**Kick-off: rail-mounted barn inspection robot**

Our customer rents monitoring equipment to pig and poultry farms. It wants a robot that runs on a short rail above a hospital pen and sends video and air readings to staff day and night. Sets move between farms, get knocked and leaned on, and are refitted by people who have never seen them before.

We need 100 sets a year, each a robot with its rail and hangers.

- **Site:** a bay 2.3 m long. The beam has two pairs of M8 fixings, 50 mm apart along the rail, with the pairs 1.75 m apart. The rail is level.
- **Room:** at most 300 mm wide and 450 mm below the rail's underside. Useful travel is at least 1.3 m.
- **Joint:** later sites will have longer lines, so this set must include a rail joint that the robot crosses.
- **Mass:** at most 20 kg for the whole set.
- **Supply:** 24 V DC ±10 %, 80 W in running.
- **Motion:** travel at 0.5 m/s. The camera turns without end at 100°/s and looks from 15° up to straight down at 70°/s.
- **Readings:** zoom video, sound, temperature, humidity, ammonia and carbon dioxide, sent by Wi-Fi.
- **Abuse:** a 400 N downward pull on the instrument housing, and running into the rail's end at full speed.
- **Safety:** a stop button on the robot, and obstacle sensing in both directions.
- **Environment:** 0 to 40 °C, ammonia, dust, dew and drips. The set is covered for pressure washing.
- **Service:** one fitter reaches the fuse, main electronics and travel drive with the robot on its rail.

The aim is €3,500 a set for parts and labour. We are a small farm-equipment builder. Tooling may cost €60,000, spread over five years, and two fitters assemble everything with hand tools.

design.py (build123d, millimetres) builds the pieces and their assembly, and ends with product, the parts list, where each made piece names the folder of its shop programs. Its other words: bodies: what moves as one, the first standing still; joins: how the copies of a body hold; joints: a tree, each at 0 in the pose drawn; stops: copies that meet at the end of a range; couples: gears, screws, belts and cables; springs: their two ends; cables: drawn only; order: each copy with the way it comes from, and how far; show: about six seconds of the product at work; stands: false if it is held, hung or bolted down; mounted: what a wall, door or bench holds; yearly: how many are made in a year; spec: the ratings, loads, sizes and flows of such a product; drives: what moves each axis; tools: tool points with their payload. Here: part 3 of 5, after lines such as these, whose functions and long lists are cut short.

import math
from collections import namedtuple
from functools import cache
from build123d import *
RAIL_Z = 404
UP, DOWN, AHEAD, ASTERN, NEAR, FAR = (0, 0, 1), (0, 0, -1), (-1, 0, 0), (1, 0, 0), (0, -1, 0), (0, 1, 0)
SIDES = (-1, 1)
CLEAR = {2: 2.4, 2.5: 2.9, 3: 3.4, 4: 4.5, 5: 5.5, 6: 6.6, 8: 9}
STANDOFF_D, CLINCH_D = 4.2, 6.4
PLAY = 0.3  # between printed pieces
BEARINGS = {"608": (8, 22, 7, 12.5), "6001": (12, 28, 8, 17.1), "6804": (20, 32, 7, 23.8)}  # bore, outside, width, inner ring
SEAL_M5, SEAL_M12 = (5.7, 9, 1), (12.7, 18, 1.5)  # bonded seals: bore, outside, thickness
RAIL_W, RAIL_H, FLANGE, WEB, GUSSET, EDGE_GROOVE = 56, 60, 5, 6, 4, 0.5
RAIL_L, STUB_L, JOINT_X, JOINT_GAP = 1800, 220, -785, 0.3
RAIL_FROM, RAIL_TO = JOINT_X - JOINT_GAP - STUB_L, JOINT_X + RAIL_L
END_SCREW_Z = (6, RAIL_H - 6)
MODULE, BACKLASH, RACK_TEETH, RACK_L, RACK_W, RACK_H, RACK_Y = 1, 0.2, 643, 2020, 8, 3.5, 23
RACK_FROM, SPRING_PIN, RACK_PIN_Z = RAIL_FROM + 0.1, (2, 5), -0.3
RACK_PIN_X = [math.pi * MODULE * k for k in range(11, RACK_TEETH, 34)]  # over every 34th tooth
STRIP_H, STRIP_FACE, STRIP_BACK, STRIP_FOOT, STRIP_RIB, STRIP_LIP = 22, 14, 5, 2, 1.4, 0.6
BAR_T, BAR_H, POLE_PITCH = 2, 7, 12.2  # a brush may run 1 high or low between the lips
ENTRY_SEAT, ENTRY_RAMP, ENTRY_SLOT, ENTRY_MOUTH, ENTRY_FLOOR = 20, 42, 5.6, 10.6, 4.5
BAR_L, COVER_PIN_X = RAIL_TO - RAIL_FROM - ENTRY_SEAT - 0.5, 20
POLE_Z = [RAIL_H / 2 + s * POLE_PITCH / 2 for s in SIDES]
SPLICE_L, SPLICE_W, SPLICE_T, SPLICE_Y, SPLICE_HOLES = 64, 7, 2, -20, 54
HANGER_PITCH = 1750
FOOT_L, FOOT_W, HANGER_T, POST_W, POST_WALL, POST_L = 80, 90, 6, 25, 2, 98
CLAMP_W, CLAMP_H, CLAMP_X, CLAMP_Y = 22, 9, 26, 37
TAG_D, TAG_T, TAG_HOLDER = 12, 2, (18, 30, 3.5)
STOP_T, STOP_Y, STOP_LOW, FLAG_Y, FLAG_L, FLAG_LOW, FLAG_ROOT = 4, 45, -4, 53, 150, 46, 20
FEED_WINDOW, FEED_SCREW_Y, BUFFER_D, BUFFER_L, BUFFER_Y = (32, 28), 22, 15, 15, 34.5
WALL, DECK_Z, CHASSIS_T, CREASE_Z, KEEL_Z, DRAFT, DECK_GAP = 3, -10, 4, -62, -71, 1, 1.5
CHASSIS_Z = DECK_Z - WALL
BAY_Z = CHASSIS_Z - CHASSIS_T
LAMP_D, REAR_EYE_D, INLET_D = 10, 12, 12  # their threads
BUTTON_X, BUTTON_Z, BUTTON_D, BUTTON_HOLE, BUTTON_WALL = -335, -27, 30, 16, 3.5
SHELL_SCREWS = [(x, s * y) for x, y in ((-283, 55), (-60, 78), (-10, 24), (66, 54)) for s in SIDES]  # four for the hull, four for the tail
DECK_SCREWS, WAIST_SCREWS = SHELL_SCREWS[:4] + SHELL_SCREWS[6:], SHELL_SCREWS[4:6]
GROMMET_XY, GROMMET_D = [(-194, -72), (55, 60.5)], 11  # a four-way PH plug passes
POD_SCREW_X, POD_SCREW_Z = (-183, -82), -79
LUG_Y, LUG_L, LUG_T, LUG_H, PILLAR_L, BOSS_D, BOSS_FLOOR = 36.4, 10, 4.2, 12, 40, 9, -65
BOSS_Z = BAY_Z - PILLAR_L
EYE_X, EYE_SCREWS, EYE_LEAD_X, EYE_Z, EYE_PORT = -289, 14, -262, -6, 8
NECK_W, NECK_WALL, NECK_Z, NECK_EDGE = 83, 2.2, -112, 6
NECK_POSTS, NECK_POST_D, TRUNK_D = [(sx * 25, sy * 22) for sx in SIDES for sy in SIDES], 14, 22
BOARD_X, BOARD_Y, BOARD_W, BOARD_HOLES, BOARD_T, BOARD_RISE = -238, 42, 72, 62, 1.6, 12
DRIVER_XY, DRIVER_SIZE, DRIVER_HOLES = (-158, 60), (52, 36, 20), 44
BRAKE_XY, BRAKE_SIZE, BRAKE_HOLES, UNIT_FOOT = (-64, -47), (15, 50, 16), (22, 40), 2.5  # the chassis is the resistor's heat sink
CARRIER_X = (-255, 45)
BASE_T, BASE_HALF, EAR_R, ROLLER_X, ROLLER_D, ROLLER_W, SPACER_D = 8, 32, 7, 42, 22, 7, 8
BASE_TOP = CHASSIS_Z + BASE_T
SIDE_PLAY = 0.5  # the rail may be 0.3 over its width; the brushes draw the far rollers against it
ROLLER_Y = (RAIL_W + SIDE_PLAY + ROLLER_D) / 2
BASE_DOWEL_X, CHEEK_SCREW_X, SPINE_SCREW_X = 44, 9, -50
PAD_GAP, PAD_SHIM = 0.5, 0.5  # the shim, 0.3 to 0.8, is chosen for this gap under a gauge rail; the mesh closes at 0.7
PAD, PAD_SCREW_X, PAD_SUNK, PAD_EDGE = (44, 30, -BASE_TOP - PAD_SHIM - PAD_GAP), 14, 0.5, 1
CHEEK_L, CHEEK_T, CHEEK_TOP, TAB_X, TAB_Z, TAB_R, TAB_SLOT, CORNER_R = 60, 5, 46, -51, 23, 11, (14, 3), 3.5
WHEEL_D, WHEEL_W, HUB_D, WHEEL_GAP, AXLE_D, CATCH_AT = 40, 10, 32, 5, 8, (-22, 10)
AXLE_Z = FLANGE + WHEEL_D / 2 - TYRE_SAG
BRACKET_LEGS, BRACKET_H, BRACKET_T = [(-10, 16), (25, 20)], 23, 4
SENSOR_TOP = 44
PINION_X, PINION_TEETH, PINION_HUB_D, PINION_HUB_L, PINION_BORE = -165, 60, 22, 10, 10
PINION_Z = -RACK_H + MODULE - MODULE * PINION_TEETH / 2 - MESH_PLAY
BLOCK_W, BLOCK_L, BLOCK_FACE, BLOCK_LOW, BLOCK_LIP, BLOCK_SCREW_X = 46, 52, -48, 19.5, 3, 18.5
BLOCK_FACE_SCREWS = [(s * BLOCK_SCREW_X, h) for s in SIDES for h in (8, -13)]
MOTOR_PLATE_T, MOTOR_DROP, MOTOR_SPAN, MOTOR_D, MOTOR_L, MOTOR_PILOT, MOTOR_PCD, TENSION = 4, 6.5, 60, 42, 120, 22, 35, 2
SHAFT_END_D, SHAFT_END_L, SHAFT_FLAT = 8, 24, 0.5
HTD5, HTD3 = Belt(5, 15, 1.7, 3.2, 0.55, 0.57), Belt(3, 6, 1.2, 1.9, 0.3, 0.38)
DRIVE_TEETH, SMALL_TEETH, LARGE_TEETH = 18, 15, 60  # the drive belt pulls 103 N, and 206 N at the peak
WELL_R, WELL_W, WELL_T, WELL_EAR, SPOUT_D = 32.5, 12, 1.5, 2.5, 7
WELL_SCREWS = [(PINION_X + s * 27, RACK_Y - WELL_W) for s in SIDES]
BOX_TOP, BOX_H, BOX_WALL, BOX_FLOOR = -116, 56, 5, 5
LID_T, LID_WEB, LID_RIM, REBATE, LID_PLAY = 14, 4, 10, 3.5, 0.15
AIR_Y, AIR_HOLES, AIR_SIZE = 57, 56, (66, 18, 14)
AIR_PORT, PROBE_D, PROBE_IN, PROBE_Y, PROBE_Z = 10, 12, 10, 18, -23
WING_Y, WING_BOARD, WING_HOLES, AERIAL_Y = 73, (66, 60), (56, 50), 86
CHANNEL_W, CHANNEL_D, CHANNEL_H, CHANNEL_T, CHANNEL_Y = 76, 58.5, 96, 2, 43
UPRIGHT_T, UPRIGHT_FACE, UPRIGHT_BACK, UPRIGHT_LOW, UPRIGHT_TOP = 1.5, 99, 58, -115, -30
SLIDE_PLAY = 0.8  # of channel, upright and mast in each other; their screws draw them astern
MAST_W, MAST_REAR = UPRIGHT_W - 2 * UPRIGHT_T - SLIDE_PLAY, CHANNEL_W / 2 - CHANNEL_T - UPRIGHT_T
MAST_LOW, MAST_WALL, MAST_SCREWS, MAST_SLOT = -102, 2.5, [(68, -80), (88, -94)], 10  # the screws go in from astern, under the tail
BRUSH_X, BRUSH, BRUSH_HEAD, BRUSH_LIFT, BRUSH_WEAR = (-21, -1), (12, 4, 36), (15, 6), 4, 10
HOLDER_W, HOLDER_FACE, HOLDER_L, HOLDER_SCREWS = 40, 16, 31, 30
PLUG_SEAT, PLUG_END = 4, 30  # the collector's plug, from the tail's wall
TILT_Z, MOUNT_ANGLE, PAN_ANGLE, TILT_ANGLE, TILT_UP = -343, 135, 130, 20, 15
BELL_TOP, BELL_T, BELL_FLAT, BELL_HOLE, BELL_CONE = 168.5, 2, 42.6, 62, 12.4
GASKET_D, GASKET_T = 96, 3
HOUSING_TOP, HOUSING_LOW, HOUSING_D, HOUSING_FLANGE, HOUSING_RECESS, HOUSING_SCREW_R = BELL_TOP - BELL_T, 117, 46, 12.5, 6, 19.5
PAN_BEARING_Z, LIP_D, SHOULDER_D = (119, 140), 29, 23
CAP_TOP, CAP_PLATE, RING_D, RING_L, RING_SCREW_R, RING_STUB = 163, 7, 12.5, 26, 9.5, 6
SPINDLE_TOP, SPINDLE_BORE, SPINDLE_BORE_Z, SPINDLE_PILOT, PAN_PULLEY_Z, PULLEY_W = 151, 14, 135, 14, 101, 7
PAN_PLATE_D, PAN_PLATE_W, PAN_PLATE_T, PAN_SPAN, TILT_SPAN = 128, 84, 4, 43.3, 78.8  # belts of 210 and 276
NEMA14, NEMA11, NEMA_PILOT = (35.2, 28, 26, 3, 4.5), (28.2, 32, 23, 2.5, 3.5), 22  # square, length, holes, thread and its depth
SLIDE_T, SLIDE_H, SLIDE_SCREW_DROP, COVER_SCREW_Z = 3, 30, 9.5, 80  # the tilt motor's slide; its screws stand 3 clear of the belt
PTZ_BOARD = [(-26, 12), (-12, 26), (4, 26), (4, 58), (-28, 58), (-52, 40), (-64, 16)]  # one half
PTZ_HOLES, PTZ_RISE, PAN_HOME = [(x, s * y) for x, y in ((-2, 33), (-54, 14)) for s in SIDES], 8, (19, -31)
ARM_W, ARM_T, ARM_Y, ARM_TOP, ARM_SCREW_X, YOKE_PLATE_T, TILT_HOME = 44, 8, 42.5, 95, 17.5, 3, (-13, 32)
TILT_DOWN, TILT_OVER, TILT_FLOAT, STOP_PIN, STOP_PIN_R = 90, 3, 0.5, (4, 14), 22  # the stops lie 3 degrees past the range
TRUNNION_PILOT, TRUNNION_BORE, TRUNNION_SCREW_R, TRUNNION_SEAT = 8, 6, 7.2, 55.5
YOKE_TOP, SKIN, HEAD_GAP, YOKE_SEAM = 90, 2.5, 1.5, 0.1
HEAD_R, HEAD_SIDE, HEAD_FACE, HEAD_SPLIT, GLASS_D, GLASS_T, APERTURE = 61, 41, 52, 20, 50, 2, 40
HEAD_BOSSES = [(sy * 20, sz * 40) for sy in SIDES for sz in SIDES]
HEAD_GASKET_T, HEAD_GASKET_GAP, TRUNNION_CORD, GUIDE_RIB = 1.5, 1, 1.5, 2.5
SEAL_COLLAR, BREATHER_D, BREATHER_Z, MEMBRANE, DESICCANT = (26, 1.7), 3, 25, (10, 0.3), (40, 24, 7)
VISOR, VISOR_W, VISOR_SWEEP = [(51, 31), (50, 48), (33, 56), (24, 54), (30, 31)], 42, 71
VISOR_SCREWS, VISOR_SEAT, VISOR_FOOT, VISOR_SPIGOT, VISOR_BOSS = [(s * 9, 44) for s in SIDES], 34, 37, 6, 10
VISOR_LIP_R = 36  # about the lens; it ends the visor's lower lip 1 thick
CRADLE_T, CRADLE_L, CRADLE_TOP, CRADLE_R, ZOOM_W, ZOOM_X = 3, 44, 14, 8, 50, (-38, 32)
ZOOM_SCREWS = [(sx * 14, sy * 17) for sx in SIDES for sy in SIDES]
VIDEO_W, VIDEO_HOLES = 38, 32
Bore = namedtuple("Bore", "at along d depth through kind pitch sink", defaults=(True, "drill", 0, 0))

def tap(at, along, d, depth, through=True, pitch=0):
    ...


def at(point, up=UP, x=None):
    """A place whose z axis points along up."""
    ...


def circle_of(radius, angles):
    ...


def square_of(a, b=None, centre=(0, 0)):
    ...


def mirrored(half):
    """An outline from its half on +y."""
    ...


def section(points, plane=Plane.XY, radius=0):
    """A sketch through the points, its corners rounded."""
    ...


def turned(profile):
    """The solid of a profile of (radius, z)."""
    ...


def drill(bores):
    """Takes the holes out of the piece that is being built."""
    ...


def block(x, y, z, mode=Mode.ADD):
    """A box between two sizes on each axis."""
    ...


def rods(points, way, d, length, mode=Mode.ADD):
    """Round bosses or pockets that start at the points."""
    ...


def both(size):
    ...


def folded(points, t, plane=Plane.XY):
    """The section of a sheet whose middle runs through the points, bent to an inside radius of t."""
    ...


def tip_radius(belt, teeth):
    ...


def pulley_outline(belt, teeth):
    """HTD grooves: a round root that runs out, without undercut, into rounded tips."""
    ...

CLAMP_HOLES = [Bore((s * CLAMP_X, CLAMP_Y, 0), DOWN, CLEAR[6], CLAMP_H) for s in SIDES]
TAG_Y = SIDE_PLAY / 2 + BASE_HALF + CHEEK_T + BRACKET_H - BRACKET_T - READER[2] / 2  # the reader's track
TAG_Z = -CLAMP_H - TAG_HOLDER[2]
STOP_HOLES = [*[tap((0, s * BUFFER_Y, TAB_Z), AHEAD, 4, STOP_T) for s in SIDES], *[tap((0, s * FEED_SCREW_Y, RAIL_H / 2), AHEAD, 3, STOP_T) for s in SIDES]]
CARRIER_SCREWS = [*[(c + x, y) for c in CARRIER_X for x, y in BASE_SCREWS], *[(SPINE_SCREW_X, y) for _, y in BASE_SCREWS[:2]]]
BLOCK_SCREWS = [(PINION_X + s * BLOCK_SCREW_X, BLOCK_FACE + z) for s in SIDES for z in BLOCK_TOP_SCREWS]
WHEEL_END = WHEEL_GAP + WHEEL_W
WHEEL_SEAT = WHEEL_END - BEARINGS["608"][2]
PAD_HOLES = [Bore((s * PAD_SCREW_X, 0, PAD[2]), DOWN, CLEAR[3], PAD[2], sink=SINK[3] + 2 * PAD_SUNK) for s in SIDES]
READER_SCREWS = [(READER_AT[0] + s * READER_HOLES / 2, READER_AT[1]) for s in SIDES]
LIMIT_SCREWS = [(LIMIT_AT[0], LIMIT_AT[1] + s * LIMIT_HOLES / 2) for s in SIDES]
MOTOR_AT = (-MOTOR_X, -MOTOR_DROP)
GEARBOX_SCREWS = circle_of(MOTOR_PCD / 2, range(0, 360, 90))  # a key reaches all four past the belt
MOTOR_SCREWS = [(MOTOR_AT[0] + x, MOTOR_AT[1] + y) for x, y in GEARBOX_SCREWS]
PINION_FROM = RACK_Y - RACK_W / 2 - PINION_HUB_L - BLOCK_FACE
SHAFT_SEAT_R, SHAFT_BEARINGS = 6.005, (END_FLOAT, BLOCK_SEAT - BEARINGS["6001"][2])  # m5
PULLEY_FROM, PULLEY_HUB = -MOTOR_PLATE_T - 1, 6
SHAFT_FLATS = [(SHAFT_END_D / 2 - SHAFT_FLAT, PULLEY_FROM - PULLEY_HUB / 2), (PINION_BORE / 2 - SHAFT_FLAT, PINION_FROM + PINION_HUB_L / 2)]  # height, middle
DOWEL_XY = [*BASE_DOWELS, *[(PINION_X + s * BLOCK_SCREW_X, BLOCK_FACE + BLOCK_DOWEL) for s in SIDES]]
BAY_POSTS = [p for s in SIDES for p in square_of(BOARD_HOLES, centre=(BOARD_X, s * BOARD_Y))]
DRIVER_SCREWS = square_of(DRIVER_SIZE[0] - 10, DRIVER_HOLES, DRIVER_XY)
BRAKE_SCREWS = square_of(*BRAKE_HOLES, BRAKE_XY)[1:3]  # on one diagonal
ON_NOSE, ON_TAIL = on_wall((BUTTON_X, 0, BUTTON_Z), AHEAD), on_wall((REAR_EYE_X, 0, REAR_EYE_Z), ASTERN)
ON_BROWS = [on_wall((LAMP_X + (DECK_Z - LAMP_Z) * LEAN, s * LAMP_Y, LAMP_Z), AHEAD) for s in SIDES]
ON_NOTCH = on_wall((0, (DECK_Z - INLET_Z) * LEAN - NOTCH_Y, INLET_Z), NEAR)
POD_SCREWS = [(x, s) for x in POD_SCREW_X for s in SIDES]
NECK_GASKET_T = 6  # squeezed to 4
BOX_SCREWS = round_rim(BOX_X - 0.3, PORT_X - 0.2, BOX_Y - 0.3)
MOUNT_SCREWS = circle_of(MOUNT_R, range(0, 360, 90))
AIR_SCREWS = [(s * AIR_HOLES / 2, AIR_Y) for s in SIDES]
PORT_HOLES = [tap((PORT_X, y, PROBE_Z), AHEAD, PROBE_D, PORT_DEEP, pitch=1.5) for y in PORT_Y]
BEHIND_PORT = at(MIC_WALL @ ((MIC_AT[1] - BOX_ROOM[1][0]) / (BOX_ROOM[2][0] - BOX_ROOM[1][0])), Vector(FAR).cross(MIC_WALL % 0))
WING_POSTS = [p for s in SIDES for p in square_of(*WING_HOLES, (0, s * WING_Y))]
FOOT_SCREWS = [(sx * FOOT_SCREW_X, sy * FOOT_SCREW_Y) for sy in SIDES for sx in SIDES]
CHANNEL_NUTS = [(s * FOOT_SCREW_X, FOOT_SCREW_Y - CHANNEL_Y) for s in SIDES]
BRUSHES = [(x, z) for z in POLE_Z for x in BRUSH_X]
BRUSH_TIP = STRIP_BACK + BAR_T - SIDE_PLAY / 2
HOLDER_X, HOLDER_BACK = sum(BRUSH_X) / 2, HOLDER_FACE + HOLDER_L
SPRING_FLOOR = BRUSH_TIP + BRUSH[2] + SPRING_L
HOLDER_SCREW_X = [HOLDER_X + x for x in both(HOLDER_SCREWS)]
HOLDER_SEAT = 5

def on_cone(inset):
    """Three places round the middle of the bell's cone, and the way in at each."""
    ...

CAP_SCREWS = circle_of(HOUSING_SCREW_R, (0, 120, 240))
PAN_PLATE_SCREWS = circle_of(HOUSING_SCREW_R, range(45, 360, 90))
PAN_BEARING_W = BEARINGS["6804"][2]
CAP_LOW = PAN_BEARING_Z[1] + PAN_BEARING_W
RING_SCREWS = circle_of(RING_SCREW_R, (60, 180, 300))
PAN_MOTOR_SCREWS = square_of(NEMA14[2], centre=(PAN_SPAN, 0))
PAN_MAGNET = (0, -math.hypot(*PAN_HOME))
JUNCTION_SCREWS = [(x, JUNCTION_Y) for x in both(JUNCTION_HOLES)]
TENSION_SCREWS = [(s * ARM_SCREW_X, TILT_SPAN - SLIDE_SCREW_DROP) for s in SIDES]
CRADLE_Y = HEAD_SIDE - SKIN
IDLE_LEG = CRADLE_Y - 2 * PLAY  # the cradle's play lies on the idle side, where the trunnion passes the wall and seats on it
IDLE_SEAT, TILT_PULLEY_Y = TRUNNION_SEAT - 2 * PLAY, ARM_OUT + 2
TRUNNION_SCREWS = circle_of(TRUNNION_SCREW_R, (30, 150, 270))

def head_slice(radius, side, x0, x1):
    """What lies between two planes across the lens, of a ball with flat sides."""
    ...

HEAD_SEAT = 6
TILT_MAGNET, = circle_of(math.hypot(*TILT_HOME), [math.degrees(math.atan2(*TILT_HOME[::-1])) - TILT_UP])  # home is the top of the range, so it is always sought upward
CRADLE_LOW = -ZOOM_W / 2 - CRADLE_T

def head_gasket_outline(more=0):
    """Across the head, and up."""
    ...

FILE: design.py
def make_head_back():
    """The cradle slides in between ribs, up to a stop; the driven side is clamped between it and the tilt pulley."""
    room = HEAD_R - SKIN
    with BuildPart() as lip:  # laps into the front
        add(head_slice(room - PLAY, CRADLE_Y - 4, HEAD_SPLIT, HEAD_SPLIT + 3))
        add(head_slice(HEAD_R - 1, CRADLE_Y - 4, HEAD_SPLIT - 3, HEAD_SPLIT))
        add(head_slice(room - 2, CRADLE_Y, HEAD_SPLIT - 4, HEAD_SPLIT + 4), mode=Mode.SUBTRACT)
    with BuildPart() as bosses:
        rods([(HEAD_SPLIT, y, z) for y, z in HEAD_BOSSES], AHEAD, 9, 70)
        add(head_slice(HEAD_R - 1, HEAD_SIDE, 1 - HEAD_R, HEAD_SPLIT + 1), mode=Mode.INTERSECT)
    with BuildPart() as p:
        add(head_slice(HEAD_R, HEAD_SIDE, -HEAD_R, HEAD_SPLIT))
        add(head_slice(room, CRADLE_Y, -room, HEAD_SPLIT + 1), mode=Mode.SUBTRACT)
        add(lip.part)
        add(bosses.part)
        extrude(Plane.YZ.offset(HEAD_SPLIT) * head_gasket_outline(1), HEAD_GASKET_GAP, dir=AHEAD, mode=Mode.SUBTRACT)
        stop, top, low = -CRADLE_L / 2 - PLAY, CRADLE_TOP + PLAY, CRADLE_LOW - PLAY
        for s in SIDES:
            block((stop - GUIDE_RIB, HEAD_SPLIT - 4), (s * CRADLE_Y, s * (CRADLE_Y - CRADLE_T)), (top, top + GUIDE_RIB))
            block((stop - GUIDE_RIB, HEAD_SPLIT - 4), (s * CRADLE_Y, s * (CRADLE_Y - 3 * CRADLE_T)), (low - GUIDE_RIB, low))
            block((stop - GUIDE_RIB, stop), (s * CRADLE_Y, s * (CRADLE_Y - CRADLE_T)), (low, top))
        rods([(TILT_MAGNET[0], -CRADLE_Y, TILT_MAGNET[1])], FAR, 10, 2)
        rods([(HEAD_SPLIT, y, z) for y, z in HEAD_BOSSES], AHEAD, 3.2, 80, Mode.SUBTRACT)
        rods([(HEAD_SPLIT - HEAD_SEAT, y, z) for y, z in HEAD_BOSSES], AHEAD, 6, 80, Mode.SUBTRACT)
        rods([(TILT_MAGNET[0], -HEAD_SIDE, TILT_MAGNET[1])], FAR, 6.2, 3, Mode.SUBTRACT)
        rods([(0, -HEAD_SIDE, 0)], FAR, BEARINGS["6804"][0] + 2 * PLAY, SKIN, Mode.SUBTRACT)
        drill([Bore((0, HEAD_SIDE, 0), NEAR, TRUNNION_PILOT + 0.2, SKIN), *[Bore((x, HEAD_SIDE, z), NEAR, CLEAR[2.5], SKIN) for x, z in TRUNNION_SCREWS],
               Bore((0, HEAD_SIDE, BREATHER_Z), NEAR, BREATHER_D, SKIN)])  # it breathes through a membrane, in the lee of the arm
        for s in SIDES:  # a collar holds each trunnion's O-ring
            rods([(0, s * HEAD_SIDE, 0)], (0, s, 0), *SEAL_COLLAR)
            rods([(0, s * HEAD_SIDE, 0)], (0, s, 0), BEARINGS["6804"][0] + 1.5 * TRUNNION_CORD, SEAL_COLLAR[1], Mode.SUBTRACT)
    return p.part


def make_head_front():
    with BuildPart() as room:
        add(head_slice(HEAD_R - SKIN, CRADLE_Y, HEAD_SPLIT - 1, HEAD_FACE - 5))
        rods([(HEAD_SPLIT - 1, y, z) for y, z in HEAD_BOSSES], ASTERN, 7, 30, Mode.SUBTRACT)
        rods([(VISOR_SEAT, y, z) for y, z in VISOR_SCREWS], ASTERN, VISOR_BOSS, 14, Mode.SUBTRACT)
    with BuildPart() as p:
        add(head_slice(HEAD_R, HEAD_SIDE, HEAD_SPLIT, HEAD_FACE))
        add(room.part, mode=Mode.SUBTRACT)
        rods([(HEAD_FACE, 0, 0)], AHEAD, GLASS_D + 2, GLASS_T, Mode.SUBTRACT)
        rods([(HEAD_FACE, 0, 0)], AHEAD, APERTURE, 10, Mode.SUBTRACT)
        rods([(HEAD_SPLIT, y, z) for y, z in HEAD_BOSSES], ASTERN, 2.3, 9, Mode.SUBTRACT)
        rods([(VISOR_SEAT, y, z) for y, z in VISOR_SCREWS], ASTERN, CLEAR[3], 20, Mode.SUBTRACT)
        rods([(VISOR_FOOT, y, z) for y, z in VISOR_SCREWS], ASTERN, VISOR_SPIGOT + 2 * PLAY, 20, Mode.SUBTRACT)
    return p.part


def make_visor():
    with BuildPart() as p:
        extrude(section(VISOR, Plane.XZ), VISOR_W / 2, both=True)
        fillet(p.edges().filter_by(Axis.Y).sort_by(Axis.Z)[-3:].sort_by(Axis.X)[-2:], 3)
        Sphere(HEAD_R + 0.2, rotation=(90, 0, 0), mode=Mode.SUBTRACT)
        rods([(0, 0, 0)], ASTERN, 2 * VISOR_LIP_R, HEAD_R, Mode.SUBTRACT)
        rods([(VISOR_FOOT, y, z) for y, z in VISOR_SCREWS], ASTERN, VISOR_SPIGOT, 9)  # the screws draw these onto flat seats
        rods([(VISOR_SEAT, y, z) for y, z in VISOR_SCREWS], ASTERN, 2.3, 15, Mode.SUBTRACT)
    return p.part


CRADLE_LEGS = (-IDLE_LEG, CRADLE_Y)
CRADLE_HOLES = [h for s, y in zip(SIDES, CRADLE_LEGS) for h in [Bore((0, y, 0), (0, -s, 0), TRUNNION_PILOT + 0.1, CRADLE_T), *[tap((x, y, z), (0, -s, 0), 2.5, CRADLE_T) for x, z in TRUNNION_SCREWS]]]


def make_cradle():
    (a, b), low = [y - s * CRADLE_T / 2 for s, y in zip(SIDES, CRADLE_LEGS)], CRADLE_LOW + CRADLE_T / 2
    with BuildPart() as p:
        extrude(folded([(a, CRADLE_TOP), (a, low), (b, low), (b, CRADLE_TOP)], CRADLE_T, Plane.YZ), CRADLE_L / 2, both=True)
        fillet(p.edges().filter_by(Axis.Y).group_by(Axis.Z)[-1], CRADLE_R)
        drill([*CRADLE_HOLES, *[Bore((x, y, CRADLE_LOW), UP, CLEAR[3], CRADLE_T) for x, y in ZOOM_SCREWS]])
    return p.part


# ======== Boards, all of them
def board_outline(points, holes):
    with BuildSketch() as s:
        add(section(points, radius=2))
        with Locations(*holes):
            Circle(1.6, mode=Mode.SUBTRACT)
    return s.sketch


def corners(a, b):
    return [(-a / 2, -b / 2), (a / 2, -b / 2), (a / 2, b / 2), (-a / 2, b / 2)]


BAY_BOARD = (corners(BOARD_W, BOARD_W), square_of(BOARD_HOLES))
BOX_BOARD = (corners(*WING_BOARD), square_of(*WING_HOLES))
BELL_BOARD = (mirrored(PTZ_BOARD), PTZ_HOLES)
SOCKETS = {  # keyed and upright, JST PH, XH and VH
    "Power board": {"rail": (16, 28), "stop": (-30, -16), "driver": (28, -14), "link": (-4, -26.5), "brake": (14.5, -24)},
    "Control board": {"link": (-4, 26.5), "trunk": (10, -29), "driver": (30, -16), "front limit": (30, 5), "reader": (30, 17), "rear limit": (21, 29), "rear eye": (11, 29),
                      "front eye": (-20, 29), "near lamp": (-30, 14), "far lamp": (-30, -16)},
    "Sensor board": {"trunk": (-10, -24), "camera": (10, -24), "radio": (-28, -8), "carbon dioxide": (28, -10), "ammonia": (28, 6), "microphone": (10, 25), "climate": (-16, 26)},
    "Pan tilt board": {"feed": (-31, 14), "ring": (-31, -13), "motor": (-2, 48), "home": (-2, -48)},
}
RAIL_PINS, PLUG_H = 3.96, 5


def make_board(shape):
    with BuildPart() as p:
        extrude(board_outline(*shape), BOARD_T, dir=UP)
    return p.part


def make_power_board():
    return make_board(BAY_BOARD)


def make_control_board():
    return make_board(BAY_BOARD)


def make_sensor_board():
    return make_board(BOX_BOARD)


def make_pan_tilt_board():
    return make_board(BELL_BOARD)


# ======== Bought parts
HEADS = {"ISO4762": {2.5: (4.5, 2.5, 2), 3: (5.5, 3, 2.5), 5: (8.5, 5, 4), 6: (10, 6, 5)},  # across, high, key
         "ISO7380": {2.5: (4.7, 1.4, 1.5), 3: (5.7, 1.65, 2), 4: (7.6, 2.2, 2.5), 5: (9.5, 2.75, 3), 6: (10.5, 3.3, 4)},
         "ISO10642": {2.5: (5.6, 1.55, 1.5), 3: (6.72, 1.86, 2), 4: (8.96, 2.48, 2.5)},
         "ISO4026": {3: (3, 0, 1.5), 4: (4, 0, 2)}, "TAPPING": {2.9: (5.5, 2.4, 2)}}


def hexagon(across, z0, z1, mode=Mode.ADD):
    add(Solid.extrude(Face(Wire.make_polygon([(x, y, z0) for x, y in circle_of(across / math.sqrt(3), range(0, 360, 60))])), (0, 0, z1 - z0)), mode=mode)


@cache
def make_screw(name):
    standard, size = name.split()
    d, length = map(float, size.lstrip("M").split("x"))
    across, high, key = HEADS[standard][d]
    r, big = d / 2, across / 2
    head, top = {"ISO4762": ([(r, 0), (big, 0), (big, 0.9 * high), (big - 0.1 * high, high)], high),
                 "ISO7380": ([(r, 0), (big, 0), (big, 0.15 * high), (0.8 * big, 0.62 * high), (0.48 * big, high)], high),
                 "TAPPING": ([(r, 0), (big, 0), (big, 0.55 * high), (0.65 * big, high)], high),
                 "ISO10642": ([(r, -high), (big, 0)], 0), "ISO4026": ([(r, 0)], 0)}[standard]
    tip = [(0.3, -length), (r, 0.8 * d - length)] if standard == "TAPPING" else [(r - 0.12 * d, -length), (r, 0.12 * d - length)]
    with BuildPart() as p:
        revolve(section([(0, -length), *tip, *head, (0, top)], Plane.XZ), Axis.Z)
        hexagon(key, top - 0.4 * d, top, Mode.SUBTRACT)
    return p.part


def make_sems_screw():
    """M3 x 12 with its washers, which are 1 thick together."""
    with BuildPart() as p:
        add(Pos(0, 0, 1) * make_screw("ISO7380 M3x12"))
        rods([(0, 0, 0)], UP, 7, 1)
    return p.part


def make_ring(inside, outside, z0, z1):
    """Washers, standoffs, inserts and the like."""
    return turned([(inside / 2, z0), (outside / 2, z0), (outside / 2, z1), (inside / 2, z1)])


def make_bonded_seal(size):
    return make_ring(*size[:2], 0, size[2])


BLIND_TAP = tap((0, 0, BOARD_RISE), DOWN, 3, 5.5)


def make_blind_standoff():
    with BuildPart() as p:
        rods([(0, 0, 0)], UP, STANDOFF_D, BOARD_RISE)
        rods([BLIND_TAP.at], DOWN, BLIND_TAP.d, BLIND_TAP.depth, Mode.SUBTRACT)
    return p.part


def make_pin(d, length):
    return turned([(0, 0), (0.4 * d, 0), (d / 2, 0.1 * d), (d / 2, length - 0.1 * d), (0.4 * d, length), (0, length)])


def make_bearing(name, outer):
    bore, outside, wide, ring = BEARINGS[name]
    a, b, c = (outside / 2, ring / 2 + 0.25, -0.3) if outer else (bore / 2, ring / 2, 0.3)
    return turned([(a + c, 0), (b, 0), (b, wide), (a + c, wide), (a, wide - 0.3), (a, 0.3)])


def make_roller():
    r = ROLLER_D / 2
    return turned([(4.4, 0), (8, 0), (8, -1), (r - 0.5, -1), (r, -0.5), (r, ROLLER_W - 1.5), (r - 0.5, ROLLER_W - 1), (8, ROLLER_W - 1), (8, 5), (4.4, 5)])


def make_clip(inside, outside, thick, mouth):
    with BuildPart() as p:
        add(make_ring(inside, outside, 0, thick))
        block((0, outside), both(mouth), (0, thick), Mode.SUBTRACT)
    return p.part


def make_clinch_nut():
    return turned([(2.5, -0.9), (CLINCH_D / 2, -0.9), (CLINCH_D / 2, 0), (4.35, 0), (4.35, 2), (2.5, 2)])


def make_nut(d, across, high):
    with BuildPart() as p:
        hexagon(across, 0, high)
        rods([(0, 0, 0)], UP, d, high, Mode.SUBTRACT)
    return p.part


def make_collector_plug():
    r = INLET_D / 2
    return turned([(r, PLUG_SEAT), (r + 1.5, PLUG_SEAT), (r + 1.5, PLUG_END - 6), (r - 1, PLUG_END), (0, PLUG_END), (0, PLUG_SEAT + 9), (r, PLUG_SEAT + 9)])


def make_o_ring(bore, cord):
    with BuildPart() as p:
        Torus((bore + cord) / 2, cord / 2)
    return p.part

def make_grommet(hole, panel, bead, bore, ways=(0,)):
    r, lip = hole / 2, 1.5
    with BuildPart() as p:
        revolve(section([(0, lip), (r + 1.7, lip), (r + 1.7, 0), (r, 0), (r, -panel), (r + bead, -panel), (r + bead / 2, -panel - lip), (0, -panel - lip)], Plane.XZ), Axis.Z)
        rods([(x, 0, lip) for x in ways], DOWN, bore, panel + 2 * lip, Mode.SUBTRACT)
    return p.part


def make_buffer():
    return turned([(0, -6), (2, -6), (2, 0), (BUFFER_D / 2, 0), (BUFFER_D / 2, BUFFER_L - 2), (BUFFER_D / 2 - 2, BUFFER_L), (0, BUFFER_L)])


def make_end_feed():
    """Its plug passes the end stop's window and meets the two bars."""
    mid = RAIL_H / 2
    with BuildPart() as p:
        block((-STOP_T, 0), both(FEED_WINDOW[0] - 0.6), [mid + z for z in both(FEED_WINDOW[1] - 0.6)])
        block((-STOP_T - 3, -STOP_T), both(2 * FEED_SCREW_Y + 9), [mid + z for z in both(FEED_WINDOW[1] + 4)])
        block((-STOP_T - 24, -STOP_T), both(FEED_WINDOW[0] + 2), [mid + z for z in both(FEED_WINDOW[1] + 4)])
        rods([(0, s * FEED_SCREW_Y, mid) for s in SIDES], AHEAD, CLEAR[3], 10, Mode.SUBTRACT)
    return p.part


def make_unit(x, y, z, holes):
    """A bought unit in a plain case, with its fixing holes."""
    with BuildPart() as p:
        block(x, y, z)
        fillet(p.edges().filter_by(Axis.Z), 1.5)
        for b in holes:
            rods([b.at], b.along, b.d, b.depth, Mode.SUBTRACT)
    return p.part


PLATE_BACK = BRACKET_H - BRACKET_T
READER_TAPS = [tap((x, y, PLATE_BACK), DOWN, 3, 6) for x, y in READER_SCREWS]
LIMIT_TAPS = [tap((x, y, PLATE_BACK), DOWN, 3, 6) for x, y in LIMIT_SCREWS]
EYE_TAPS = [tap((0, s * EYE_SCREWS / 2, 0), DOWN, 3, 6.5) for s in SIDES]
AIR_TAPS = [tap((s * AIR_HOLES / 2, 0, 0), UP, 3, 7) for s in SIDES]
JUNCTION_TAPS = [tap((x, y, ARM_TOP), DOWN, 3, 6) for x, y in JUNCTION_SCREWS]


def make_front_eye():
    """Its own sealed window stands just behind the pod's port."""
    with BuildPart() as p:
        add(make_unit(both(10), both(22), (-11, 0), EYE_TAPS))
        rods([(-5, 0, EYE_Z)], AHEAD, EYE_PORT + 1, 1.8)
    return p.part


def make_ammonia_sensor():
    """Sealed; it breathes through a membrane in the spigot that stops the port in the box's floor."""
    with BuildPart() as p:
        add(make_unit(both(AIR_SIZE[0]), both(AIR_SIZE[1]), (0, AIR_SIZE[2]), AIR_TAPS))
        rods([(0, 0, 0)], DOWN, AIR_PORT, BOX_FLOOR)
    return p.part


def make_bracket_sensor(place, size, taps):
    return make_unit([place[0] + x for x in both(size[0])], (SENSOR_TOP - size[1], SENSOR_TOP), (PLATE_BACK - size[2], PLATE_BACK), taps)


def make_motor_driver():
    with BuildPart() as p:
        block(both(DRIVER_SIZE[0]), both(DRIVER_SIZE[1]), (0, DRIVER_SIZE[2]))
        block(both(DRIVER_SIZE[0]), both(DRIVER_HOLES + 8), (0, UNIT_FOOT))
        rods([(x - DRIVER_XY[0], y - DRIVER_XY[1], 0) for x, y in DRIVER_SCREWS], UP, CLEAR[3], UNIT_FOOT, Mode.SUBTRACT)
    return p.part


def make_brake_resistor():
    """Its thermal switch lies in the same aluminium case."""
    with BuildPart() as p:
        block(both(BRAKE_SIZE[0]), both(BRAKE_SIZE[1]), (0, BRAKE_SIZE[2]))
        block(both(BRAKE_HOLES[0] + 8), both(BRAKE_SIZE[1]), (0, UNIT_FOOT))
        rods([(x - BRAKE_XY[0], BRAKE_XY[1] - y, 0) for x, y in BRAKE_SCREWS], UP, CLEAR[3], UNIT_FOOT, Mode.SUBTRACT)
    return p.part


def make_radio():
    with BuildPart() as p:
        extrude(board_outline(*BOX_BOARD), BOARD_T, dir=UP)
        block(both(44), both(40), (BOARD_T, 9))
    return p.part


GEARBOX_TAPS = [tap((x, y, 0), UP, 4, 8) for x, y in GEARBOX_SCREWS]


def make_gearmotor():
    """Pilot, planetary gearbox, brushless motor and encoder, along z."""
    with BuildPart() as p:
        rods([(0, 0, -2)], UP, MOTOR_PILOT, 2)
        rods([(0, 0, 0)], UP, MOTOR_D, 44)
        with BuildSketch(Plane.XY.offset(44)):
            RectangleRounded(MOTOR_D, MOTOR_D, 6)
        extrude(amount=58)
        rods([(0, 0, 0)], UP, MOTOR_D - 6, MOTOR_L)
        rods([(0, 0, -2)], UP, SHAFT_END_D + 0.1, 20, Mode.SUBTRACT)
        rods([b.at for b in GEARBOX_TAPS], UP, 4, 8, Mode.SUBTRACT)
    return p.part


def make_motor_shaft(d, z0, z1, flat):
    with BuildPart() as p:
        rods([(0, 0, z0)], UP, d, z1 - z0)
        block((d / 2 - SHAFT_FLAT, d), both(d), flat, Mode.SUBTRACT)
    return p.part


def stepper_taps(size):
    return [tap((x, y, 0), DOWN, *size[3:]) for x, y in square_of(size[2])]


def make_stepper(size):
    with BuildPart() as p:
        block(both(size[0]), both(size[0]), (-size[1], 0))
        chamfer(p.edges().filter_by(Axis.Z), 2 if size[0] < 30 else 3.5)
        rods([(0, 0, 0)], UP, NEMA_PILOT, 2)
        rods([(0, 0, 2)], DOWN, 5.1, size[1] - 2, Mode.SUBTRACT)
        rods([b.at for b in stepper_taps(size)], DOWN, *size[3:], Mode.SUBTRACT)
    return p.part


Pulley = namedtuple("Pulley", "belt teeth bore hub_d hub_l set")
DRIVE_PULLEY, MOTOR_PULLEY = Pulley(HTD5, DRIVE_TEETH, SHAFT_END_D, 18, PULLEY_HUB, 4), Pulley(HTD3, SMALL_TEETH, 5, 13, 4.5, 3)


def pulley_tap(size):
    return [tap((size.hub_d / 2, 0, size.hub_l / 2), AHEAD, size.set, size.hub_d / 2 - size.bore / 2 + 0.5)]


def make_pulley(size):
    r, wide = tip_radius(size.belt, size.teeth), size.belt.width + 2
    with BuildPart() as p:
        extrude(Pos(0, 0, size.hub_l + 1) * pulley_outline(size.belt, size.teeth), wide, dir=UP)
        rods([(0, 0, size.hub_l), (0, 0, size.hub_l + 1 + wide)], UP, round(2 * r + 3), 1)
        rods([(0, 0, 0)], UP, size.hub_d, size.hub_l)
        rods([(0, 0, 0)], UP, size.bore, 30, Mode.SUBTRACT)
        rods([b.at for b in pulley_tap(size)], AHEAD, size.set, size.hub_d / 2, Mode.SUBTRACT)
    return p.part


def make_belt(belt, first, second, span):
    """Round a pulley of first teeth at the origin and one of second teeth on +x; its own teeth are left out."""
    def loop(more):
        a, b = tip_radius(belt, first) + more, tip_radius(belt, second) + more
        c = (a - b) / span
        s = math.sqrt(1 - c * c)
        with BuildSketch() as sk:
            with BuildLine():
                ThreePointArc((a * c, a * s), (-a, 0), (a * c, -a * s))
                ThreePointArc((span + b * c, -b * s), (span + b, 0), (span + b * c, b * s))
                for side in SIDES:
                    Line((a * c, side * a * s), (span + b * c, side * b * s))
            make_face()
        return sk.sketch

    with BuildPart() as p:
        extrude(loop(belt.back), belt.width / 2, both=True)
        extrude(loop(0), belt.width / 2, both=True, mode=Mode.SUBTRACT)
    return p.part


def make_brush():
    """Its tip at y = 0."""
    (wide, thick, long), (head, head_l) = BRUSH, BRUSH_HEAD
    half = [(wide / 2 - 1, 0), (wide / 2, -1), (wide / 2, head_l - long), (head / 2, head_l - long), (head / 2, -long)]
    with BuildPart() as p:
        extrude(section([*half, *[(-x, y) for x, y in reversed(half)]]), thick / 2, both=True)
    return p.part


def make_lamp():
    with BuildPart() as p:
        revolve(section([(0, -16), (LAMP_D / 2, -16), (LAMP_D / 2, 0), (7.5, 0), (7.5, 2), (6.5, 3), (0, 3)], Plane.XZ), Axis.Z)
        with Locations((0, 0, 2.5)):
            Sphere(5.7)
    return p.part


def make_stop_switch():
    r = BUTTON_D / 2
    return turned([(0, -31), (7.5, -31), (7.5, -12), (8, -12), (8, 0), (r, 0), (r, 5), (r - 3, 8), (7.1, 8), (7.1, 2), (0, 2)])


def make_stop_button():
    with BuildPart() as p:
        rods([(0, 0, 13)], UP, BUTTON_D, 13)
        fillet(p.edges().sort_by(Axis.Z)[-1], 4)
        rods([(0, 0, 2)], UP, 14, 11)
    return p.part


def make_barrel(d, long, across, high, rod=(0, 0)):
    """A sensor, socket, vent or aerial that screws in up to its hexagon."""
    with BuildPart() as p:
        rods([(0, 0, 0)], DOWN, d, long)
        hexagon(across, 0, high)
        if rod[0]:
            rods([(0, 0, high)], UP, *rod)
    return p.part


def make_pillar():
    with BuildPart() as p:
        add(make_barrel(4, 6, 7, PILLAR_L))
        rods([(0, 0, PILLAR_L)], DOWN, 4, 9, Mode.SUBTRACT)
    return p.part


def make_slip_ring():
    low = CAP_TOP - RING_L
    with BuildPart() as p:
        revolve(section([(RING_STUB / 2 + 0.05, low), (RING_D / 2, low), (RING_D / 2, CAP_TOP), (12.5, CAP_TOP), (12.5, CAP_TOP + 2), (0, CAP_TOP + 2),
                         (0, low + 14), (RING_STUB / 2 + 0.05, low + 14)], Plane.XZ), Axis.Z)
        rods([(x, y, CAP_TOP) for x, y in RING_SCREWS], UP, CLEAR[2.5], 2, Mode.SUBTRACT)
    return p.part


ZOOM_TAPS = [*[tap((x, y, -ZOOM_W / 2), UP, 3, 5) for x, y in ZOOM_SCREWS], *[tap((ZOOM_X[0], y, z), ASTERN, 2.5, 5) for y, z in square_of(VIDEO_HOLES)]]


def make_zoom_block():
    with BuildPart() as p:
        block(ZOOM_X, both(ZOOM_W), both(ZOOM_W))
        fillet(p.edges().filter_by(Axis.X), 3)
        rods([(ZOOM_X[1], 0, 0)], ASTERN, APERTURE - 4, 16)
        rods([(ZOOM_X[1] + 16, 0, 0)], AHEAD, APERTURE - 10, 2, Mode.SUBTRACT)
        for b in ZOOM_TAPS:
            rods([b.at], b.along, b.d, b.depth, Mode.SUBTRACT)
    return p.part


def make_video_board():
    with BuildPart() as p:
        block(both(VIDEO_W), both(VIDEO_W), (3, 4.5))
        block(both(16), both(16), (4.5, 6.5))
        rods([(x, y, 0) for x, y in square_of(VIDEO_HOLES)], UP, 5, 3)
        rods([(x, y, 0) for x, y in square_of(VIDEO_HOLES)], UP, 2.7, 5, Mode.SUBTRACT)
    return p.part


# ======== Where each copy lies
RAIL = Pos(0, 0, RAIL_Z)
ROBOT = RAIL * Pos(0, -SIDE_PLAY / 2, 0)
ENDS = [RAIL * Pos(RAIL_FROM, 0, 0), RAIL * Pos(RAIL_TO, 0, 0) * Rot(0, 0, 180)]
HANGERS = [RAIL * Pos(JOINT_X + k * HANGER_PITCH, 0, RAIL_H) for k in range(2)]
CLAMPS = [h * Rot(0, 0, a) for h in HANGERS for a in (180, 0)]
CARRIERS = [ROBOT * Pos(x, 0, 0) * Rot(0, 0, a) for x, a in zip(CARRIER_X, (0, 180))]
WHEELS = [c * at((0, s * BASE_HALF, AXLE_Z), (0, -s, 0), ASTERN) for c in CARRIERS for s in SIDES]
CATCHES = [c * at((CATCH_AT[0], s * BASE_HALF, CATCH_AT[1]), (0, -s, 0)) for c in CARRIERS for s in SIDES]
ROLLERS = [c * Pos(x, y, 0) for c in CARRIERS for x, y in square_of(2 * ROLLER_X, 2 * ROLLER_Y)]
BRACKETS = [c * at((0, -BASE_HALF - CHEEK_T, 0), NEAR, ASTERN) for c in CARRIERS]
DRIVE = ROBOT * at((PINION_X, BLOCK_FACE, PINION_Z), FAR, AHEAD)
MESH = (RACK_FROM - PINION_X + math.pi * MODULE / 2) % (math.pi * MODULE)  # from the pinion's axis to the next gap of the rack
SHAFT = DRIVE * Rot(0, 0, math.degrees(MESH / (MODULE * PINION_TEETH / 2)) - 90)
PINION = SHAFT * Pos(0, 0, PINION_FROM)
MOTOR = DRIVE * Pos(*MOTOR_AT, 0)
OUTPUT = MOTOR * Rot(0, 0, -135)
DRIVE_PULLEYS = [f * at((0, 0, PULLEY_FROM), DOWN, ASTERN) for f in (SHAFT, OUTPUT)]
BUTTON = ROBOT * ON_NOSE
BAY_BOARDS = [ROBOT * at((BOARD_X, s * BOARD_Y, CHASSIS_Z - BOARD_RISE), DOWN, ASTERN) for s in SIDES]
BOX = ROBOT * Pos(0, 0, BOX_TOP)
WINGS = [BOX * at((0, s * WING_Y, -BOARD_RISE), DOWN, ASTERN) for s in SIDES]
CHANNELS = [BOX * Rot(0, 0, a) * Pos(0, CHANNEL_Y, 0) for a in (180, 0)]
MOUNT = ROBOT * Pos(0, 0, TILT_Z) * Rot(0, 0, MOUNT_ANGLE)
PAN_PLATE = MOUNT * Pos(0, 0, HOUSING_LOW - PAN_PLATE_T)
PTZ = PAN_PLATE * Pos(0, 0, PTZ_RISE)
PAN = ROBOT * Pos(0, 0, TILT_Z) * Rot(0, 0, PAN_ANGLE)
HEAD = PAN * Rot(0, TILT_ANGLE, 0)
ARMS = [PAN * at((0, s * ARM_Y, 0), (0, s, 0), (-s, 0, 0)) for s in SIDES]
TRUNNIONS = [HEAD * at((0, 0, 0), (0, s, 0), (-s, 0, 0)) for s in SIDES]
STEPPERS = [MOUNT * at((PAN_SPAN, 0, HOUSING_LOW), DOWN, ASTERN), ARMS[1] * Pos(0, TILT_SPAN, -SLIDE_T)]
MOTOR_PULLEYS = [f * Pos(0, 0, belt - HTD3.width / 2 - 2 - MOTOR_PULLEY.hub_l) for f, belt in zip(STEPPERS, (HOUSING_LOW - PAN_PULLEY_Z - PULLEY_W / 2, TILT_PULLEY_Y + PULLEY_W / 2 - ARM_Y + SLIDE_T))]
TILT_BEARINGS = [f * Pos(0, 0, ARM_T - PAN_BEARING_W + out) for f, out in zip(ARMS, (TILT_FLOAT, 0))]
PORT_SEATS = [*[BOX * at(b.at, ASTERN, FAR) for b in PORT_HOLES], BOX * Pos(0, AERIAL_Y, 0)]
PORTS = [f * Pos(0, 0, SEAL_M12[2]) for f in PORT_SEATS]
VIDEO = HEAD * at((ZOOM_X[0], 0, 0), AHEAD, FAR)


def spots(frames, points, z=None, up=UP):
    """Places at the points in each frame; flat points lie at height z."""
    frames = frames if isinstance(frames, list) else [frames]
    return [f * at(tuple(p) if z is None else (*p, z), up) for f in frames for p in points]


def each(frames, place):
    return [f * place for f in frames]


def set_screw(size, length):
    return at((size.bore / 2 - SHAFT_FLAT + length, 0, size.hub_l / 2), ASTERN)


PLACES = {
    "Rail": [RAIL * Pos(JOINT_X, 0, 0)],
    "Rail stub": [RAIL * Pos(JOINT_X - JOINT_GAP, 0, 0)],
    "Splice strip": [RAIL * Pos(JOINT_X, SPLICE_Y, -SPLICE_T)],
    "Rack": [RAIL * Pos(RACK_FROM, RACK_Y, 0)],
    "Rack pin": [RAIL * Pos(RACK_FROM + x, RACK_Y, RACK_PIN_Z) for x in RACK_PIN_X],
    "Conductor cover": ENDS[:1],
    "Cover pin": spots(ENDS[0], [(COVER_PIN_X, -STRIP_BACK, RAIL_H / 2)], up=FAR),
    "Entry cap": [RAIL * Pos(RAIL_TO, 0, 0)],
    "Conductor bar": [ENDS[0] * Pos(0, -STRIP_BACK - BAR_T / 2, z) for z in POLE_Z],
    "Hanger foot": HANGERS,
    "Hanger post": each(HANGERS, Pos(0, 0, HANGER_T)),
    "Hanger head": each(HANGERS, Pos(0, 0, HANGER_T + POST_L)),
    "Hanger clamp": CLAMPS,
    "Tag holder": CLAMPS[:1],  # the second hanger stands beyond the reader's run
    "Position tag": spots(CLAMPS[0], [(0, TAG_Y)], TAG_Z + TAG_T, DOWN),
    "End stop": ENDS,
    "Buffer": spots(ENDS, [b.at for b in STOP_HOLES[:2]], up=ASTERN),
    "End feed": ENDS[:1],
    "Carrier base": [ROBOT * Pos(0, 0, BASE_TOP)],
    "Pad shim": each(CARRIERS, Pos(0, 0, BASE_TOP)),
    "Lift pad": each(CARRIERS, Pos(0, 0, BASE_TOP + PAD_SHIM)),
    "Cheek": [c * at((0, y, 0), NEAR, ASTERN) for c in CARRIERS for y in (-BASE_HALF, BASE_HALF + CHEEK_T)],
    "Catch pin": each(CATCHES, Pos(0, 0, -CHEEK_T)),
    "Track wiper": CATCHES,
    "Axle": WHEELS,
    "Axle washer": spots(WHEELS, [(0, 0)], -CHEEK_T, DOWN),
    "Axle clip": each(WHEELS, Pos(0, 0, WHEEL_END)),
    "Wheel hub": WHEELS,
    "Tyre": WHEELS,
    "Wheel bearing inner": each(WHEELS, Pos(0, 0, WHEEL_SEAT)),
    "Wheel bearing outer": each(WHEELS, Pos(0, 0, WHEEL_SEAT)),
    "Roller spacer": ROLLERS,
    "Roller inner ring": ROLLERS,
    "Guide roller": ROLLERS,
    "Sensor bracket": BRACKETS,
    "Tag reader": BRACKETS[:1],
    "Limit switch": BRACKETS,
    "Drive block": [DRIVE],
    "Motor plate": [DRIVE * Pos(0, 0, -MOTOR_PLATE_T)],
    "Drive shaft": [SHAFT],
    "Shaft bearing inner": spots(DRIVE, [(0, 0, z) for z in SHAFT_BEARINGS]),
    "Shaft bearing outer": spots(DRIVE, [(0, 0, z) for z in SHAFT_BEARINGS]),
    "Pinion": [PINION],
    "Pinion well": [ROBOT],
    "Gearmotor": [MOTOR],
    "Gearmotor shaft": [OUTPUT],
    "Drive pulley": DRIVE_PULLEYS,
    "Drive belt": [DRIVE * at((0, 0, PULLEY_FROM - PULLEY_HUB - 2 - HTD5.width / 2), UP, (*MOTOR_AT, 0))],
    "Chassis": [ROBOT * Pos(0, 0, CHASSIS_Z)],
    "Dowel": spots(ROBOT, DOWEL_XY[:2], BAY_Z) + spots(ROBOT, DOWEL_XY[2:], CHASSIS_Z, DOWN),
    "Clinch nut": spots(ROBOT, CARRIER_SCREWS, BAY_Z, DOWN) + spots(CHANNELS[0], CHANNEL_NUTS, CHANNEL_T),
    "Standoff": spots(ROBOT, BAY_POSTS, CHASSIS_Z, DOWN),
    "Power board": BAY_BOARDS[:1],
    "Control board": BAY_BOARDS[1:],
    "Motor driver": [ROBOT * at((*DRIVER_XY, BAY_Z), DOWN, ASTERN)],
    "Brake resistor": [ROBOT * at((*BRAKE_XY, BAY_Z), DOWN, ASTERN)],
    "Deck": [ROBOT * Pos(0, 0, CHASSIS_Z)],
    "Tail deck": [ROBOT * Pos(0, 0, CHASSIS_Z)],
    "Deck seal": [ROBOT * Pos(0, 0, CHASSIS_Z)],
    "Tail seal": [ROBOT * Pos(0, 0, CHASSIS_Z)],
    "Waist seal": [ROBOT * Pos(0, 0, BAY_Z), ROBOT * at((0, 0, CHASSIS_Z), DOWN, ASTERN)],
    "Twin grommet": [ROBOT * Pos(*GROMMET_XY[0], DECK_Z)],
    "Grommet": [ROBOT * Pos(*GROMMET_XY[1], DECK_Z)],
    "Lamp": [ROBOT * f for f in ON_BROWS],
    "Lamp nut": spots([ROBOT * f for f in ON_BROWS], [(0, 0)], -WALL, DOWN),
    "Stop switch": [BUTTON],
    "Stop button": [BUTTON],
    "Button nut": spots(BUTTON, [(0, 0)], -BUTTON_WALL, DOWN),
    "Rear obstacle sensor": [ROBOT * ON_TAIL],
    "Sensor nut": spots(ROBOT * ON_TAIL, [(0, 0)], -BUTTON_WALL, DOWN),
    "Collector socket": [ROBOT * ON_NOTCH],
    "Collector plug": [ROBOT * ON_NOTCH],
    "Socket nut": spots(ROBOT * ON_NOTCH, [(0, 0)], -WALL, DOWN),
    "Hull": [ROBOT],
    "Tail": [ROBOT],
    "Pillar insert": spots(ROBOT, SHELL_SCREWS, BOSS_Z),
    "Pillar": spots(ROBOT, SHELL_SCREWS, BOSS_Z),
    "Lug insert": [ROBOT * at((x, s * LUG_Y, POD_SCREW_Z), (0, s, 0)) for x, s in POD_SCREWS],
    "Front obstacle sensor": [ROBOT * Pos(EYE_X, 0, KEEL_Z)],
    "Belly pod": [ROBOT * Pos(0, 0, KEEL_Z)],
    "Neck cover": [ROBOT],
    "Neck sleeve": [ROBOT],
    "Neck post": spots(BOX, NECK_POSTS, 0),
    "Neck gasket": [ROBOT * Pos(0, 0, (NECK_Z + BOX_TOP - NECK_GASKET_T) / 2)],
    "Box lid": [BOX],
    "Lid cord": [BOX],
    "Blind standoff": spots(BOX, WING_POSTS, 0, DOWN),
    "Foot seal": spots(BOX, FOOT_SCREWS, -LID_WEB, DOWN),
    "Port seal": PORT_SEATS,
    "Trunk grommet": [BOX],
    "Rear box": [BOX],
    "Sensor board": WINGS[:1],
    "Radio": WINGS[1:],
    "Climate probe": PORTS[1:2],
    "Vent plug": PORTS[2:3],
    "Aerial": PORTS[3:],
    "Carbon dioxide sensor": PORTS[:1],
    "Ammonia sensor": [BOX * Pos(0, AIR_Y, BOX_FLOOR - BOX_H)],
    "Microphone": [BOX * BEHIND_PORT],
    "Channel": CHANNELS[:1],
    "Far channel": CHANNELS[1:],
    "Foot insert": spots(CHANNELS[1], CHANNEL_NUTS, 0, DOWN),
    "Upright": [ROBOT * Pos(SLIDE_PLAY / 2, -UPRIGHT_FACE, UPRIGHT_LOW)],
    "Collector mast": [ROBOT],
    "Mast insert": [ROBOT * at((MAST_REAR, -y, z), ASTERN) for y, z in MAST_SCREWS],
    "Brush holder": [ROBOT * Pos(HOLDER_X, -HOLDER_FACE, RAIL_H / 2)],
    "Brush": [ROBOT * Pos(x, -BRUSH_TIP, z) for x, z in BRUSHES],
    "Brush spring": spots(ROBOT, [(x, -SPRING_FLOOR, z) for x, z in BRUSHES], up=FAR),
    "Camera gasket": [ROBOT * Pos(0, 0, (BOX_TOP - BOX_H + TILT_Z + BELL_TOP - GASKET_T) / 2)],
    "Gasket limiter": spots(BOX, MOUNT_SCREWS, -BOX_H, DOWN),
    "Bell": [MOUNT],
    "Pan housing": [MOUNT],
    "Cable putty": [MOUNT],
    "Bearing spacer": [MOUNT * Pos(0, 0, PAN_BEARING_Z[0] + PAN_BEARING_W)],
    "Bearing cap": [MOUNT],
    "Pan bearing inner": [MOUNT * Pos(0, 0, z) for z in PAN_BEARING_Z],
    "Pan bearing outer": [MOUNT * Pos(0, 0, z) for z in PAN_BEARING_Z],
    "Slip ring": [MOUNT],
    "Slip ring rotor": [PAN],
    "Pan plate": [PAN_PLATE],
    "Short standoff": spots(PAN_PLATE, PTZ_HOLES, 0),
    "Pan tilt board": [PTZ],
    "Pan home switch": spots(PAN_PLATE, [PAN_HOME], PAN_PLATE_T),
    "Pan motor": STEPPERS[:1],
    "Pan motor shaft": STEPPERS[:1],
    "Tilt motor": STEPPERS[1:],
    "Tilt motor shaft": STEPPERS[1:],
    "Motor slide": STEPPERS[1:],
    "Tension screw": spots(ARMS[1], TENSION_SCREWS, ARM_T),
    "Motor pulley": MOTOR_PULLEYS,
    "Pan belt": [MOUNT * Pos(0, 0, PAN_PULLEY_Z + PULLEY_W / 2)],
    "Pan spindle": [PAN],
    "Spindle clip": [PAN * Pos(0, 0, CAP_LOW)],
    "Yoke plate": [PAN * Pos(0, 0, ARM_TOP)],
    "Yoke junction": [PAN],
    "Home magnet": [PAN * Pos(*PAN_MAGNET, ARM_TOP), HEAD * at((TILT_MAGNET[0], 3 - HEAD_SIDE, TILT_MAGNET[1]), NEAR)],
    "Yoke arm": ARMS,
    "Tilt bearing inner": TILT_BEARINGS,
    "Tilt bearing outer": TILT_BEARINGS,
    "Tilt stop pin": spots(ARMS[1], [(0, STOP_PIN_R)], 0),
    "Tilt home switch": spots(ARMS[0], [TILT_HOME], ARM_T),
    "Tilt belt": [PAN * at((0, TILT_PULLEY_Y + PULLEY_W / 2, 0), FAR, UP)],
    "Yoke cover": [PAN * Rot(0, 0, a) for a in (180, 0)],
    "Idle trunnion": TRUNNIONS[:1],
    "Lead potting": TRUNNIONS[:1],
    "Tilt pulley": TRUNNIONS[1:],
    "Head back": [HEAD],
    "Trunnion seal": each(TRUNNIONS, Pos(0, 0, HEAD_SIDE + TRUNNION_CORD / 2)),
    "Head membrane": spots(HEAD, [(0, CRADLE_Y, BREATHER_Z)], up=NEAR),
    "Head gasket": [HEAD * at((HEAD_SPLIT - (HEAD_GASKET_GAP + HEAD_GASKET_T) / 2, 0, 0), ASTERN, FAR)],
    "Head front": [HEAD],
    "Visor": [HEAD],
    "Window": [HEAD * at((HEAD_FACE - GLASS_T, 0, 0), ASTERN)],
    "Cradle": [HEAD],
    "Desiccant": [HEAD * at((0, 0, CRADLE_LOW), DOWN, ASTERN)],
    "Zoom block": [HEAD],
    "Video board": [VIDEO],
}

SCREWS = {  # each with its standard, and the places of its copies; those in tapped metal get medium threadlocker, those that pass the head's shell or the box's floor get sealant
    "Splice screw": ("ISO7380 M3x6", spots(RAIL, [(JOINT_X + s * SPLICE_HOLES / 2, SPLICE_Y) for s in SIDES], -SPLICE_T, DOWN)),
    "Clamp screw": ("ISO7380 M6x16", spots(CLAMPS, [b.at[:2] for b in CLAMP_HOLES], -CLAMP_H, DOWN)),
    "End screw": ("ISO7380 M4x12", spots(ENDS, [(-STOP_T, 0, z) for z in END_SCREW_Z], up=AHEAD)),
    "Feed screw": ("ISO7380 M3x6", spots(ENDS[0], [(-STOP_T - 3, s * FEED_SCREW_Y, RAIL_H / 2) for s in SIDES], up=AHEAD)),
    "Entry screw": ("TAPPING 2.9x13", spots(RAIL, [(RAIL_TO - ENTRY_SEAT / 2, WEB / 2, RAIL_H / 2)], up=FAR)),
    "Pad screw": ("ISO10642 M3x10", spots(CARRIERS, [b.at[:2] for b in PAD_HOLES], -PAD_GAP - PAD_SUNK)),
    "Roller screw": ("ISO7380 M5x16", each(ROLLERS, Pos(0, 0, 5))),
    "Axle screw": ("ISO7380 M5x10", spots(WHEELS, [(0, 0)], -CHEEK_T - 1.2, DOWN)),
    "Cheek screw": ("ISO7380 M4x12", [c * at((x, s * (BASE_HALF + CHEEK_T), BASE_TOP - BASE_T / 2), (0, s, 0)) for c in CARRIERS for s in SIDES for x in both(2 * CHEEK_SCREW_X)]),
    "Sensor screw": ("ISO7380 M3x8", spots(BRACKETS[0], READER_SCREWS, BRACKET_H) + spots(BRACKETS, LIMIT_SCREWS, BRACKET_H)),
    "Bracket screw": ("ISO7380 M4x25", spots(BRACKETS, BRACKET_LEGS, BRACKET_H - 2.5)),
    "Carrier screw": ("ISO7380 M5x16", spots(ROBOT, CARRIER_SCREWS, BASE_TOP)),
    "Plate screw": ("ISO7380 M4x12", spots(DRIVE, BLOCK_FACE_SCREWS, -MOTOR_PLATE_T, DOWN)),
    "Gearmotor screw": ("ISO7380 M4x10", spots(DRIVE, MOTOR_SCREWS, -MOTOR_PLATE_T, DOWN)),
    "Pulley set screw": ("ISO4026 M4x5", each(DRIVE_PULLEYS, set_screw(DRIVE_PULLEY, 5))),
    "Pinion set screw": ("ISO4026 M4x6", spots(PINION, [(SHAFT_FLATS[1][0] + 6, 0, PINION_HUB_L / 2)], up=ASTERN)),
    "Block screw": ("ISO10642 M4x20", spots(ROBOT, BLOCK_SCREWS, BASE_TOP)),
    "Well screw": ("ISO7380 M3x6", spots(ROBOT, WELL_SCREWS, BAY_Z - WELL_EAR, DOWN)),
    "Post screw": ("ISO7380 M6x16", spots(ROBOT, NECK_POSTS, CHASSIS_Z) + spots(BOX, NECK_POSTS, -LID_WEB, DOWN)),
    "Driver screw": ("ISO7380 M3x6", spots(ROBOT, DRIVER_SCREWS, BAY_Z - UNIT_FOOT, DOWN)),
    "Resistor screw": ("ISO7380 M3x6", spots(ROBOT, BRAKE_SCREWS, BAY_Z - UNIT_FOOT, DOWN)),

    "Board screw": ("ISO7380 M3x6", spots(BAY_BOARDS, BAY_BOARD[1], BOARD_T) + spots(WINGS, BOX_BOARD[1], BOARD_T) + spots(PTZ, PTZ_HOLES, BOARD_T)),
    "Shell screw": ("ISO7380 M4x12", spots(ROBOT, DECK_SCREWS, DECK_Z)),
    "Waist screw": ("ISO10642 M4x20", spots(ROBOT, WAIST_SCREWS, BASE_TOP)),
    "Eye screw": ("ISO7380 M3x8", spots(ROBOT, [(EYE_X, s * EYE_SCREWS / 2) for s in SIDES], KEEL_Z + WALL)),
    "Pod screw": ("ISO7380 M3x10", [ROBOT * at((x, s * NECK_W / 2, POD_SCREW_Z), (0, s, 0)) for x, s in POD_SCREWS]),
    "Foot screw": ("ISO7380 M5x10", spots(BOX, FOOT_SCREWS, -LID_WEB - SEAL_M5[2], DOWN)),
    "Mast screw": ("ISO7380 M5x10", [ROBOT * at((CHANNEL_W / 2, -y, z), ASTERN) for y, z in MAST_SCREWS]),
    "Holder screw": ("TAPPING 2.9x13", spots(ROBOT, [(x, HOLDER_SEAT - HOLDER_BACK, RAIL_H / 2) for x in HOLDER_SCREW_X], up=FAR)),
    "Box screw": ("ISO10642 M3x8", [BOX * at(p, -Vector(way)) for p, way in BOX_SCREWS]),
    "Air sensor screw": ("ISO10642 M3x10", spots(BOX, AIR_SCREWS, -BOX_H, DOWN)),
    "Camera screw": ("ISO4762 M5x20", spots(BOX, MOUNT_SCREWS, BOX_FLOOR - BOX_H)),
    "Bell screw": ("ISO7380 M3x8", [MOUNT * at(p, -Vector(way)) for p, way in on_cone(0)]),
    "Cap screw": ("ISO7380 M3x8", spots(MOUNT, CAP_SCREWS, CAP_TOP)),
    "Slip ring screw": ("ISO4762 M2.5x8", spots(MOUNT, RING_SCREWS, CAP_TOP + 2)),
    "Pan plate screw": ("ISO7380 M3x10", spots(PAN_PLATE, PAN_PLATE_SCREWS, 0, DOWN)),
    "Pan motor screw": ("ISO7380 M3x8", spots(PAN_PLATE, PAN_MOTOR_SCREWS, 0, DOWN)),
